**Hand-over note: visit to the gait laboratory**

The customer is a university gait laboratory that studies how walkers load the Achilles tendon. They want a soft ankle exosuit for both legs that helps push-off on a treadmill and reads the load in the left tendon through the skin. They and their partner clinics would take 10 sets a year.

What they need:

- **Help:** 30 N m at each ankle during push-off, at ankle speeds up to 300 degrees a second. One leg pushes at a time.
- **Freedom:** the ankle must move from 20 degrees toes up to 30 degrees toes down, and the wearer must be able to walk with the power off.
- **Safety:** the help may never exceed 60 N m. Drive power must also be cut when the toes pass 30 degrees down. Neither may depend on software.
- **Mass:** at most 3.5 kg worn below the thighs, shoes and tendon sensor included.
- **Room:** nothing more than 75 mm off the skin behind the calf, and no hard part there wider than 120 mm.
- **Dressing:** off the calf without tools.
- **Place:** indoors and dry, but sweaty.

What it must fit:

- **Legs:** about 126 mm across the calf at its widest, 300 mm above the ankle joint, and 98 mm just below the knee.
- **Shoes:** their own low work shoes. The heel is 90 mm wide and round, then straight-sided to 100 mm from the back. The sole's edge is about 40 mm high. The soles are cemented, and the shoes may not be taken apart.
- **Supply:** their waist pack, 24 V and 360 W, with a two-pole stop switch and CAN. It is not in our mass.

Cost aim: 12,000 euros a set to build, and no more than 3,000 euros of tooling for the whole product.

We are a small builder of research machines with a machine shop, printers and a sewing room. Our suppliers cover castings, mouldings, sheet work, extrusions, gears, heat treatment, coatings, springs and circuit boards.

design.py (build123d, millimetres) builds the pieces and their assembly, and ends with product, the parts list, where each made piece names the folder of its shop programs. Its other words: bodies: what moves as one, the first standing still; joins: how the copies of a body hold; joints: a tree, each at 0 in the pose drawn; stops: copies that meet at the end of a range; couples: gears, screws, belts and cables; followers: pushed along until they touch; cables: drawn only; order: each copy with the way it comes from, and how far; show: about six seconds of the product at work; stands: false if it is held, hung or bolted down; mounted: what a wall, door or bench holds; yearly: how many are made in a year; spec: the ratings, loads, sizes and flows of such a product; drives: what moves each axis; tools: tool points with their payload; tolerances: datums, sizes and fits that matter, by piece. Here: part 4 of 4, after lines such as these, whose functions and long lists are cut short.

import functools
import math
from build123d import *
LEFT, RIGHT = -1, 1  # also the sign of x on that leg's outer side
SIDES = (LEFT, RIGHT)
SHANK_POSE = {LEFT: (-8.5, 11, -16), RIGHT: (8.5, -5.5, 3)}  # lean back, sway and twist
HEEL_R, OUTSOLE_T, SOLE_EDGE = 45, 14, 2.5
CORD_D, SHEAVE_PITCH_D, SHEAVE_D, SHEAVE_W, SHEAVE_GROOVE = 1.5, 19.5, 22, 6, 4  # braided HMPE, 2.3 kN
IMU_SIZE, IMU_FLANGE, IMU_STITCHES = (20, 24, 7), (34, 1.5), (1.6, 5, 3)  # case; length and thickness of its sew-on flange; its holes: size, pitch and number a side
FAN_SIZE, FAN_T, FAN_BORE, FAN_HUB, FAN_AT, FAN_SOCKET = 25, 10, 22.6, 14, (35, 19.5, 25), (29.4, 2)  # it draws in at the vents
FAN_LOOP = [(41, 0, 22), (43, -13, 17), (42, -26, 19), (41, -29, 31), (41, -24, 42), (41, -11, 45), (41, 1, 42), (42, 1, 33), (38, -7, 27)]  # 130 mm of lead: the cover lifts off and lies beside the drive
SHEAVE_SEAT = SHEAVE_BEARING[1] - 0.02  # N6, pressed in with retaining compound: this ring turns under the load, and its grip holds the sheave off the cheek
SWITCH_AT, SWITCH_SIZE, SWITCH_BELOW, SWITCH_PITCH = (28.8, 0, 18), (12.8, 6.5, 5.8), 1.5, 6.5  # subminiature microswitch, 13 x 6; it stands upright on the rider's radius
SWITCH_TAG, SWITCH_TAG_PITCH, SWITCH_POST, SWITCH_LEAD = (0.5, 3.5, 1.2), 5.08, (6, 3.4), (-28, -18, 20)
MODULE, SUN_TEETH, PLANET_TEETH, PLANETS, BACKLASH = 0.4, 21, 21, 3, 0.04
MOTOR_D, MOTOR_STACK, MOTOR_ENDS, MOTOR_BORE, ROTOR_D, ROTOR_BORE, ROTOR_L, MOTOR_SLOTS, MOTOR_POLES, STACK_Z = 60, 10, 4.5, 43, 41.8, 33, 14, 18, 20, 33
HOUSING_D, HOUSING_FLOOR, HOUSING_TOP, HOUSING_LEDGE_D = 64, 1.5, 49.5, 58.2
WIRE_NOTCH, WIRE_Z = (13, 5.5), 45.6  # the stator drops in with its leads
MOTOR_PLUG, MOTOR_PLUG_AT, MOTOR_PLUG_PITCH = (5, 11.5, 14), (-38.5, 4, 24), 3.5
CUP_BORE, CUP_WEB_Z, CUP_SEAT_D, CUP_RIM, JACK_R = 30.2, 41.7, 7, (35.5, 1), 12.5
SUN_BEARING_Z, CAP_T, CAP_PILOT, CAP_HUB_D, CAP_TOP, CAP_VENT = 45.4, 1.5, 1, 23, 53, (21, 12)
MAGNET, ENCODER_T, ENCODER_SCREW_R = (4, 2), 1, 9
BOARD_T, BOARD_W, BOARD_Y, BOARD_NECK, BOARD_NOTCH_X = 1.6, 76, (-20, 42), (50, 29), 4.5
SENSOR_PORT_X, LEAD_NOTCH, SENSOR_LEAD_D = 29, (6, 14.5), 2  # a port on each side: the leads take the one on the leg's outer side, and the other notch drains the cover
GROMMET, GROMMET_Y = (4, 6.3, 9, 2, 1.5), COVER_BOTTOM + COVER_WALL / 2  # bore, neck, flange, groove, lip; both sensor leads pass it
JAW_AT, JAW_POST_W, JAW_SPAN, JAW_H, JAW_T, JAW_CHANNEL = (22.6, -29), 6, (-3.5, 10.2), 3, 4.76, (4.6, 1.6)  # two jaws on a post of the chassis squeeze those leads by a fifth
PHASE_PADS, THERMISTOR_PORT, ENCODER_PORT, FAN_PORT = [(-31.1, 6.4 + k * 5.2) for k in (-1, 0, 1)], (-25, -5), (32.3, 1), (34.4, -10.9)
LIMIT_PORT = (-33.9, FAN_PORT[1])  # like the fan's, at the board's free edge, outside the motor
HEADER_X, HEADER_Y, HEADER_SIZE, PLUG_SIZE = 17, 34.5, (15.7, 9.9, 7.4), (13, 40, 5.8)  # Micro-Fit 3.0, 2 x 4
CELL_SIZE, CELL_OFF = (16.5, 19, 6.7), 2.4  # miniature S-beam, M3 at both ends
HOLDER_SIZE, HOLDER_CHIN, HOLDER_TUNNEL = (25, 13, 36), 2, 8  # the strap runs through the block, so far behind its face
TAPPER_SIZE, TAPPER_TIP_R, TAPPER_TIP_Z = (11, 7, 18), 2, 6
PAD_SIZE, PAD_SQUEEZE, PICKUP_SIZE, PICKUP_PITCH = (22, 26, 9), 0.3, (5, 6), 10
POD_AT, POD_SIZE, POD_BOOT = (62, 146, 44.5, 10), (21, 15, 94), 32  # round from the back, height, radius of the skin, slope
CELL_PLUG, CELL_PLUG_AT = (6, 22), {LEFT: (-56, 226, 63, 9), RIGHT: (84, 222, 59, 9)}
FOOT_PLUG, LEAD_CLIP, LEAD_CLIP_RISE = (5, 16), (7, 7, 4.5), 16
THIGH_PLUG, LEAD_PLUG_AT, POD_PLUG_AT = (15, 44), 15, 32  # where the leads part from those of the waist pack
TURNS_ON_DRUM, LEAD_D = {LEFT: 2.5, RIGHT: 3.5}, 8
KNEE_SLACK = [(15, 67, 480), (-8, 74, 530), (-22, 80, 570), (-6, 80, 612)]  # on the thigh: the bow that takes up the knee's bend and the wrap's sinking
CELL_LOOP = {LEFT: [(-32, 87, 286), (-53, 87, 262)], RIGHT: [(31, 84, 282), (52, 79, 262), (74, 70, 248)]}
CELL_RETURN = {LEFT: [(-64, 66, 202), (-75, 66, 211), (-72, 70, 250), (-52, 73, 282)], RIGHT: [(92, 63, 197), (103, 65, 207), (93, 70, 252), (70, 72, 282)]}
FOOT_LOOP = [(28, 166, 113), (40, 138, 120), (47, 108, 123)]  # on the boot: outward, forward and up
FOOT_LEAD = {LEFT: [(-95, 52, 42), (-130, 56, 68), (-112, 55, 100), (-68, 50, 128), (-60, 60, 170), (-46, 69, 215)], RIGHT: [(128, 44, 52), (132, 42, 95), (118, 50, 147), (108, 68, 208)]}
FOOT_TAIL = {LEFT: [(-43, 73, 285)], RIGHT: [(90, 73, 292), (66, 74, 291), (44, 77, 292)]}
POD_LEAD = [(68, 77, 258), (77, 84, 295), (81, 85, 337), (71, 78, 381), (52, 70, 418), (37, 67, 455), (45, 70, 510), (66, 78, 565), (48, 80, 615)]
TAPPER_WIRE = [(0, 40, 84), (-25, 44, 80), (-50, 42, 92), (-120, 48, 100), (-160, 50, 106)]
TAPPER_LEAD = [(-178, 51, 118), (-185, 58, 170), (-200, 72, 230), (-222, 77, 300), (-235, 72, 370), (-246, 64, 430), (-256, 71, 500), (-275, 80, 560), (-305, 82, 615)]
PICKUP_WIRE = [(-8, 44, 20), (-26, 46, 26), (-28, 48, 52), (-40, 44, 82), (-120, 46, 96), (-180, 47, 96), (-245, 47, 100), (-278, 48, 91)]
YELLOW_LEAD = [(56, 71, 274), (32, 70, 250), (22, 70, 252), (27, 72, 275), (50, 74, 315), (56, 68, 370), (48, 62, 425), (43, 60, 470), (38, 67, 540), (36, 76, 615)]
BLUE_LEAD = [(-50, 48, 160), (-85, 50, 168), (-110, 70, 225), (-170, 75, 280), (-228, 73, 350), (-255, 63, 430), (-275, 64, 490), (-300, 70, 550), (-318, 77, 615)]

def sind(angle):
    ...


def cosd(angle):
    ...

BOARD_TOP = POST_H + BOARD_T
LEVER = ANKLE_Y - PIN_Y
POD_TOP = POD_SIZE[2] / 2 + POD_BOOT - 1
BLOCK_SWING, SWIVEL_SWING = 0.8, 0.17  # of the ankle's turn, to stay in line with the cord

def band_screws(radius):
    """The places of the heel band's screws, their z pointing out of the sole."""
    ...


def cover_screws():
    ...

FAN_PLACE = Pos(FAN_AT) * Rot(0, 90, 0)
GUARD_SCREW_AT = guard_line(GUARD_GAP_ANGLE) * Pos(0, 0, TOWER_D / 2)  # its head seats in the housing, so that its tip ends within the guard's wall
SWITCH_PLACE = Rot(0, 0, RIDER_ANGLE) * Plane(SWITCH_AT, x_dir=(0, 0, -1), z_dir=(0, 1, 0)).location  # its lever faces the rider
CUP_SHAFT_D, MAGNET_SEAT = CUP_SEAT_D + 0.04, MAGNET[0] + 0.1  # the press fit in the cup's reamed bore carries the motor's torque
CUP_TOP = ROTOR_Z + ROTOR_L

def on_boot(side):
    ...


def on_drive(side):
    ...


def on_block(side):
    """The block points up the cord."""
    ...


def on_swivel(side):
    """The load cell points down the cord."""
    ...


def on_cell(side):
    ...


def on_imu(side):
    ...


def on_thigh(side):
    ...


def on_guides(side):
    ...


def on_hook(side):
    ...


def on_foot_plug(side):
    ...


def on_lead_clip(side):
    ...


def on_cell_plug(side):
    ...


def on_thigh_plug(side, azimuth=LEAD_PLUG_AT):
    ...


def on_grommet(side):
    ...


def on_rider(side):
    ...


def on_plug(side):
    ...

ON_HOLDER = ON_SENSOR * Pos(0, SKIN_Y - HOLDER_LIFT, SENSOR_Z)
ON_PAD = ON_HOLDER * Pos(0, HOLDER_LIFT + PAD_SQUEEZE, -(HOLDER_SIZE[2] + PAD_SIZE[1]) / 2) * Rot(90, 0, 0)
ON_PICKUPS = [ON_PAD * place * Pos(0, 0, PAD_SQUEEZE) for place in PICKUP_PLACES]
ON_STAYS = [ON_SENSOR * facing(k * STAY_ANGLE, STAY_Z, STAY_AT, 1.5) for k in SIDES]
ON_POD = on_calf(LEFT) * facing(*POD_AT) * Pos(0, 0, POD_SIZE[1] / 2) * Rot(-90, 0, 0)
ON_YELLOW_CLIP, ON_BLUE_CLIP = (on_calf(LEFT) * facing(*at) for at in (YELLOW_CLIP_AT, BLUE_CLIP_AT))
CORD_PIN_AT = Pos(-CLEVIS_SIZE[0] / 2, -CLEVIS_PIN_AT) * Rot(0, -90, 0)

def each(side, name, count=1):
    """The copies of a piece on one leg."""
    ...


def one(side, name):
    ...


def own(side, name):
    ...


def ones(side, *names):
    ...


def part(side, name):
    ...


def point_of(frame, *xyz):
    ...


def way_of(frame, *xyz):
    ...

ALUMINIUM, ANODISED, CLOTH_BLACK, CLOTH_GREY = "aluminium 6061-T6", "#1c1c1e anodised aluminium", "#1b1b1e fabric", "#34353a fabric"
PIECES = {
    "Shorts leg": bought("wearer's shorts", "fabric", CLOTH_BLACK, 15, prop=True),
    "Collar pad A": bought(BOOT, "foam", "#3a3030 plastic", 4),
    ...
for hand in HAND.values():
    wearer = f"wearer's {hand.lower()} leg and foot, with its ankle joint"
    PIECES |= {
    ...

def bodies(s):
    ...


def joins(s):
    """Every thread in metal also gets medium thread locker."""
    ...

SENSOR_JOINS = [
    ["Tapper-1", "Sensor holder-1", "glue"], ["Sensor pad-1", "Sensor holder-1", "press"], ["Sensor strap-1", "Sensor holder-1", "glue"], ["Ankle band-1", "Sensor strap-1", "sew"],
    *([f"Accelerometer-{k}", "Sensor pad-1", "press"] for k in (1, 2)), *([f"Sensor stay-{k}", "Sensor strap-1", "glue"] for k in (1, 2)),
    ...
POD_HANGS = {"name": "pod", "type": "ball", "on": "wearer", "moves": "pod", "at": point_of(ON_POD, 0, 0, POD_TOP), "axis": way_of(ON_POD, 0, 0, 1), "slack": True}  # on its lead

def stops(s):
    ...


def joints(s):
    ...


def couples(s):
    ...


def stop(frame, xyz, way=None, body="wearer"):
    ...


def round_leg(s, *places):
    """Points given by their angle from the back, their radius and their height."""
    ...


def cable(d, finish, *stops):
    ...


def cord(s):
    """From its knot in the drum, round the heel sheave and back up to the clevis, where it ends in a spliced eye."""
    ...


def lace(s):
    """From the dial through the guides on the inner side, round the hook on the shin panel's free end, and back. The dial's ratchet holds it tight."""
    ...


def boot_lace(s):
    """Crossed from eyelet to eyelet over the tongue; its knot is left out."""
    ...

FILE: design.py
def cables(s):
    d, foot, swivel, black = on_drive(s), part(s, "foot"), part(s, "swivel"), "black rubber"
    up, down = (0, 0, 1), (0, 0, -1)
    inside = lambda *points: [stop(d, p) for p in points]
    on_board = lambda x, y, z=0, way=down: stop(d, (x, y, BOARD_TOP + z), way)
    to_port = lambda k: [*(stop(on_grommet(s), (k * SENSOR_LEAD_D / 2, y, 0), (0, 1, 0)) for y in (-3, JAW_AT[1] + JAW_T / 2 - GROMMET_Y)), on_board(s * SENSOR_PORT_X + 2 * k, BOARD_Y[0], 2, (0, 1, 0))]
    coil = lambda y: [stop(d, (x, y, WIRE_Z), (-1, 0, 0)) for x in (2.2 - MOTOR_D / 2, 1 - HOUSING_D / 2)]
    motor_plug = lambda k, top: stop(d * Pos(MOTOR_PLUG_AT), (0, k * MOTOR_PLUG_PITCH, top * MOTOR_PLUG[2]), down)
    phases = list(zip((-1, 0, 1), PHASE_PADS, ("red rubber", "yellow rubber", "blue rubber")))
    plug_end = lambda frame, size, top, way: stop(frame, (0, 0, top * size[1]), way)
    cell_plug, foot_plug = on_cell_plug(s), on_foot_plug(s)
    clipped = [stop(on_lead_clip(s), (0, k * LEAD_CLIP[1] / 2, FOOT_PLUG[0] / 2), (0, 1, 0)) for k in SIDES]
    tag = lambda k: [stop(d * SWITCH_PLACE, (k * SWITCH_TAG_PITCH, -SWITCH_BELOW - 1, -z), down) for z in (SWITCH_TAG[2] / 2, 7)]
    knee = [stop(on_thigh(s), (r * sind(a), -r * cosd(a), z)) for a, r, z in KNEE_SLACK]
    return [
        *cord(s),
        cable(LEAD_D, CLOTH_GREY, stop(on_plug(s), (0, PLUG_SIZE[1], 0), (0, 1, 0)), *knee, plug_end(on_thigh_plug(s), THIGH_PLUG, 0, up)),
        *(cable(1.8, finish, *coil(2.6 * (k + 1)), motor_plug(k, 1)) for k, _, finish in phases),
        *(cable(1.8, finish, motor_plug(k, 0), on_board(*pad)) for k, pad, finish in phases),
        cable(1.2, "white rubber", *coil(-2.6), *(stop(d, (-34.5, -2.6, z), down) for z in (40, 28)), on_board(*THERMISTOR_PORT, 2)),
        cable(0.9, "grey rubber", stop(d, (9.5, 0, CAP_TOP + ENCODER_T + 0.7), (1, 0, 0)), *inside((28, 0, 52.3), (35.5, 0, 47), (35.5, 0, 26)), on_board(*ENCODER_PORT, 2)),
        *(cable(0.9, finish, stop(d * FAN_PLACE, (k / 2, -FAN_SIZE / 2, 1), (0, -1, 0)), *inside(*((x + k / 2, y, z) for x, y, z in FAN_LOOP)), on_board(FAN_PORT[0] + k / 2, FAN_PORT[1], 2))
          for k, finish in zip(SIDES, ("red rubber", "black rubber"))),
        *(cable(0.9, "orange rubber", *tag(k), stop(d * Pos(0, 0, -k), SWITCH_LEAD), on_board(LIMIT_PORT[0] + k, LIMIT_PORT[1], 2)) for k in SIDES),
        cable(SENSOR_LEAD_D, "#55565a rubber", stop(on_cell(s), (CELL_SIZE[0] / 2 + 2.5, -4, 0), (1, 0, 0), swivel), *round_leg(s, *CELL_LOOP[s]), plug_end(cell_plug, CELL_PLUG, 1, down)),
        cable(SENSOR_LEAD_D, black, plug_end(cell_plug, CELL_PLUG, 0, down), *round_leg(s, *CELL_RETURN[s]), *to_port(-1)),
        cable(2.6, black, stop(on_imu(s), (s * IMU_SIZE[0] / 2, 0, IMU_SIZE[2] / 2), (s, 0, 0), foot), *(stop(on_boot(s), (s * x, y, z), body=foot) for x, y, z in FOOT_LOOP),
              *round_leg(s, *FOOT_LEAD[s]), plug_end(foot_plug, FOOT_PLUG, 0, up)),
        cable(SENSOR_LEAD_D, black, plug_end(foot_plug, FOOT_PLUG, 1, up), *clipped, *round_leg(s, *FOOT_TAIL[s]), *to_port(1)),
        lace(s),
        boot_lace(s),
    ]


def sensor_cables():
    up, down, pod_end = (0, 0, 1), (0, 0, -1), stop(ON_POD, (0, 0, -POD_SIZE[2] / 2), (0, 0, 1), "pod")
    plug = lambda x: stop(on_thigh_plug(LEFT, POD_PLUG_AT), (x, 0, 0), up)
    pickup = lambda k: stop(ON_PICKUPS[SIDES.index(k)], (0, 0, PICKUP_SIZE[1]), up)
    tapper = lambda x: [stop(ON_HOLDER, (x, -TAPPER_SIZE[1] / 2, z), up) for z in (TAPPER_SIZE[2] / 2, HOLDER_SIZE[2] / 2 + 1)]
    spread = lambda places, k: round_leg(LEFT, *((a, r + k, z + 1.5 * k) for a, r, z in places))
    return [
        cable(6, "black rubber", stop(ON_POD, (0, 0, POD_TOP), up, "pod"), *round_leg(LEFT, *POD_LEAD), plug(0)),
        *(cable(1, f"{colour} rubber", *tapper(0.6 * k), *spread(TAPPER_WIRE, k), *round_leg(LEFT, TAPPER_LEAD[0])) for k, colour in zip(SIDES, ("red", "black"))),
        cable(4, "black rubber", *round_leg(LEFT, *TAPPER_LEAD), plug(1)),
        *(cable(1, f"{colour} rubber", pickup(k), *spread(PICKUP_WIRE, k), pod_end) for k, colour in zip(SIDES, ("red", "blue"))),
        *(cable(1.5, finish, stop(clip, (0, -13.5, 2), (0, -1, 0)), *round_leg(LEFT, *path), plug(x)) for clip, finish, path, x in
          ((ON_YELLOW_CLIP, "white rubber", YELLOW_LEAD, 2), (ON_BLUE_CLIP, "black rubber", BLUE_LEAD, 3))),
    ]


def put(copies, frame=None, way=(0, 0, 1), travel=60, **more):
    copies = [copies] if isinstance(copies, str) else copies
    return {"put": copies, **({"from": way_of(frame, *way), "travel": travel} if frame else {}), **more}


def group(name, steps, *how, **more):
    return [{"group": name, "steps": steps}, put(f"@{name}", *how, **more)]


def drive_steps(s):
    d, below, swivel = on_drive(s), (0, 0, -1), on_swivel(s)
    bearings = list(zip(each(s, "Drum bearing inner", 2), each(s, "Drum bearing outer", 2)))
    rings = lambda name: ones(s, f"{name} bearing inner", f"{name} bearing outer")
    screws = each(s, "Chassis screw", 6)
    planets = [step for k, (wheel, bush) in enumerate(zip(each(s, "Planet", PLANETS), each(s, "Planet bush", PLANETS))) for step in group(part(s, f"planet {k + 1}"), [put(wheel), put(bush, d)], d)]
    return [
        put(one(s, "Drum housing")),
        put(list(bearings[1]), d, below),
        *group(part(s, "carrier"), [put(one(s, "Carrier")), put(rings("Pilot"), d), put(each(s, "Planet pin", PLANETS), d), *planets], d),
        put(one(s, "Drum key"), path=[[3 * v for v in way_of(d, 1, 0, 0)], [40 * v for v in way_of(d, *below)]]),
        put(one(s, "Drum"), d, below),
        put(one(s, "Cord guard"), d, below),
        put(one(s, "Guard screw"), d * GUARD_SCREW_AT),
        put(one(s, "Groove rider"), on_rider(s), (1, 0, 0), 30),  # with the knot's pocket at the cord's slot, its tooth stands in the turn that leaves that pocket
        put(one(s, "Rider pin"), d),
        *group(part(s, "chassis"), [put(one(s, "Chassis")), put(list(bearings[0]), d)], d, below),
        put(screws[:4], d, below),
        put(one(s, "Circlip"), d, below),
        *group(part(s, "anchor"), [
            put(one(s, "Anchor bracket")),
            put(one(s, "Eyelet"), d, (0, 1, 0)),
            put(ones(s, "Limit switch", "Switch lever"), d * SWITCH_PLACE, below),
            put(each(s, "Switch screw", 2), d * SWITCH_PLACE, below),
            *group(part(s, "cell"), [
                put(one(s, "Load cell")),
                put(one(s, "Cell stud"), swivel, (0, -1, 0)),
                *group(part(s, "clevis"), [put(one(s, "Cord clevis")), put(one(s, "Cord pin"), swivel * CORD_PIN_AT), put(one(s, "Cord pin clip"), swivel * CORD_PIN_AT, (-1, 0, 0))], swivel, (0, -1, 0)),
                put(one(s, "Swivel"), swivel, (0, 1, 0)),
                put(one(s, "Cell screw"), swivel, (0, 1, 0)),
            ], swivel, (0, -1, 0)),
            *(put(screw, swivel, (k, 0, 0)) for k, screw in zip(SIDES, each(s, "Trunnion screw", 2))),
        ], d),
        put(screws[4:], d, below),
        *group(part(s, "board"), [put(one(s, "Drive board")), put(one(s, "Power header"), d)], d),
        put(each(s, "Board screw", 4), d),
        put(one(s, "Motor housing"), d),
        *group(part(s, "ring"), [put(one(s, "Ring gear")), put(one(s, "Retainer"), d)], d),
        put(each(s, "Ring screw", 4), d),
        put([one(s, "Stator"), *each(s, "Windings", 2)], d),
        *group(part(s, "rotor"), [put(one(s, "Sun shaft")), put(one(s, "Rotor cup"), d), put(one(s, "Rotor"), d, below), put(one(s, "Encoder magnet"), d)], d),
        *group(part(s, "cap"), [put(one(s, "End cap")), put(rings("Sun"), d, below)], d),
        put(each(s, "Cap screw", 4), d),
        put(one(s, "Encoder"), d),
        put(each(s, "Encoder screw", 2), d),
        put(one(s, "Motor plug"), d, (-1, 0, 0)),
    ]


def order(s):
    d, boot, block, back = on_drive(s), on_boot(s), on_block(s), (0, -1, 0)
    wound = lambda *copies: [put(c, in_place="wound") for c in copies]
    pins, washers = each(s, "Block pin", 2), each(s, "Pin washer", 2)
    return [
        *wound(one(s, "Shorts leg"), *(own(s, n) for n in ("upper liner", "girdle liner", "upper band", "girdle", "closure tab"))),
        *wound(*ones(s, "Loop tape", "Hook tape", "Closure flap", "Binding", "Tab hem", "Pull tab", "Calf patch", "Patch band", "Patch hem", "Side tape", "Wrap point", "Shin panel", "Shin tongue")),
        put(one(s, "Lace dial"), d),
        *(put(guide, place, travel=20) for guide, place in zip(each(s, "Lace guide", 2), on_guides(s))),
        put(one(s, "Lace hook"), on_hook(s), travel=20),
        put(one(s, "Lead clip"), on_lead_clip(s), travel=20),
        *group(part(s, "back plate"), [put(one(s, "Back plate")), put(each(s, "Plate insert", 4), d)], d),
        *group(part(s, "drive"), drive_steps(s), d, travel=100),
        put(each(s, "Mount screw", 4), d, travel=80),
        # With the cover off, the cord goes round the sheave and up through the eyelet; it is hooked into the drum and wound on, knotted so that the limit switch opens at the wearer's 30 degrees toes down
        put(own(s, "power plug"), d, (0, 1, 0), 20),
        put(one(s, "Plug saddle"), d),
        put(each(s, "Saddle screw", 2), d),
        *(put(copy, d) for copy in (*each(s, "Lead clamp jaw", 2), one(s, "Jaw screw"))),
        put(one(s, "Lead grommet"), d, back, 20),  # it sits on the leads, and the cover's notch slides into its groove
        *group(part(s, "cover"), [put(one(s, "Cover")), put(ones(s, "Fan frame", "Fan rotor"), path=[[15 * v for v in way_of(d, -1, 0, 0)], [60 * v for v in way_of(d, 0, 0, -1)]])], d, travel=80),
        *(put(screw, d * place) for screw, place in zip(each(s, "Cover screw", 4), cover_screws())),
        put(one(s, "Cell plug"), on_cell_plug(s), back),
        put(one(s, "Foot plug"), on_foot_plug(s), back),
        put(one(s, "Lead plug"), on_thigh_plug(s), back),
        put([own(s, "boot upper"), own(s, "boot tongue"), *ones(s, "Collar pad A", "Collar pad B")], in_place="opened"),
        put([own(s, "midsole"), own(s, "outsole")], boot, (0, 0, -1)),
        *group(part(s, "heel anchor"), [put(one(s, "Heel band")), put(one(s, "Heel lug"), boot, back), put(one(s, "Lug bush"), block)], boot, back, 110),
        *(put(screw, boot * place) for screw, place in zip(each(s, "Band screw", 4), band_screws(HEEL_R))),
        *group(part(s, "heel block"), [
            put(one(s, "Heel block")),
            *group(part(s, "sheave"), [
                put(one(s, "Sheave")),
                put(ones(s, "Sheave bearing inner", "Sheave bearing outer"), block),
                *(put(shim, block, (0, 0, k)) for k, shim in zip(SIDES, each(s, "Sheave shim", 2))),  # they lie in the sheave's recesses
            ], block, (-1, 0, 0)),
            put(pins[1], block, (0, 0, -1)),
            put(washers[1], block),
            put(one(s, "R-clip"), block, (0, 1, 0)),
        ], block, (-1, 0, 0)),
        put(pins[0], block, (0, 0, -1)),
        put(washers[0], block),
        put(one(s, "Cotter ring"), in_place="threaded"),
        *wound(one(s, "Instep strap")),
        put(one(s, "Foot sensor"), on_imu(s), travel=20),
    ]


SENSOR_ORDER = [
    *group("tendon sensor", [put("Sensor holder-1"), put("Tapper-1", ON_HOLDER, (0, 1, 0)), put("Sensor pad-1", ON_HOLDER, (0, 0, -1)), put(["Accelerometer-1", "Accelerometer-2"], ON_PAD)], ON_HOLDER, (0, -1, 0.3), 40),
    *(put(f"Sensor stay-{k + 1}", place, travel=20) for k, place in enumerate(ON_STAYS)),
    *(put(copy, in_place="wound") for copy in ("Sensor strap-1", "Strap loop tape-1", "Strap hook tape-1", "Ankle band-1")),
    put("Amplifier pod-1", ON_POD, (0, -1, 0)), put("Yellow clip-1", ON_YELLOW_CLIP), put("Blue clip-1", ON_BLUE_CLIP), put("Pod plug-1", on_thigh_plug(LEFT, POD_PLUG_AT), (0, -1, 0)),
]


def pose(left, right):
    """Both ankles, in degrees toes up from standing upright; blocks and load cells stay in line with the cords."""
    turns = {s: angle + SHANK_POSE[s][0] for s, angle in zip(SIDES, (left, right))}
    return {part(s, name): ratio * turn for s, turn in turns.items() for name, ratio in (("ankle", 1), ("block", -BLOCK_SWING), ("swivel", SWIVEL_SWING), ("sheave", 2 * LEVER / SHEAVE_PITCH_D))}


product = {
    "name": "Soft ankle exosuit with tendon sensor",
    "yearly": 10,
    "pieces": PIECES,
    "bodies": {"wearer": [own(s, "leg") for s in SIDES], **bodies(LEFT), **bodies(RIGHT), "pod": ["Amplifier pod-1"]},
    "joins": joins(LEFT) + joins(RIGHT) + SENSOR_JOINS,
    "joints": joints(LEFT) + joints(RIGHT) + [POD_HANGS],
    "stops": stops(LEFT) + stops(RIGHT),
    "couples": couples(LEFT) + couples(RIGHT),
    "followers": [{"joint": part(s, "switch"), "between": ones(s, "Switch lever", "Groove rider"), "toward": -1} for s in SIDES],
    # Through 4 to 1, a 10 mm drum radius and the doubled cord, at 90% in all, the rated 0.5 N m gives 360 N at the heel; the board's 15 A would give 490 N, but the cut-out trips at 440 N.
    # The lever runs from 80 mm with the toes up to 124 mm with the toes down, and the cord only pulls; the figures are for the 107 mm of standing
    "drives": [{"joint": part(s, "ankle"), "by": ones(s, "Stator", "Rotor"), "rated": 38, "peak": 47, "speed": 300, "brake": False} for s in SIDES],
    "tools": [{"on": one(s, "Heel lug"), "at": point_of(on_block(s), 0, 0, 0), "payload_kg": 30.6} for s in SIDES],  # a pull of 300 N along the cord, given as a weight
    "cables": cables(LEFT) + cables(RIGHT) + sensor_cables(),
    "order": [put([own(LEFT, "leg"), own(LEFT, "foot"), own(RIGHT, "leg"), own(RIGHT, "foot")]), *order(LEFT), *order(RIGHT), *SENSOR_ORDER],
    "show": [{"move": pose(left, right), "seconds": 0.75} for left, right in 2 * [(16, -4), (-26, 6), (-4, 16), (6, -26)]],
    "tolerances": {"Sun shaft": {"features": [{"at": [CUP_SHAFT_D / 2, 0, (CUP_WEB_Z + CUP_TOP) / 2], "size": "h5"}]},
                   "Rotor cup": {"features": [{"at": [CUP_SEAT_D / 2, 0, (CUP_WEB_Z + CUP_TOP) / 2], "size": "H7"}]},
                   "Sheave": {"features": [{"at": [SHEAVE_SEAT / 2, 0, SHEAVE_W / 2], "size": "H6", "ra": 0.8}]}},
    "stands": False,
    "mounted": [own(s, "leg") for s in SIDES],  # held by the wearer's thighs
    "spec": {"grams": 3000, "volts": 24, "watts": 360},
}
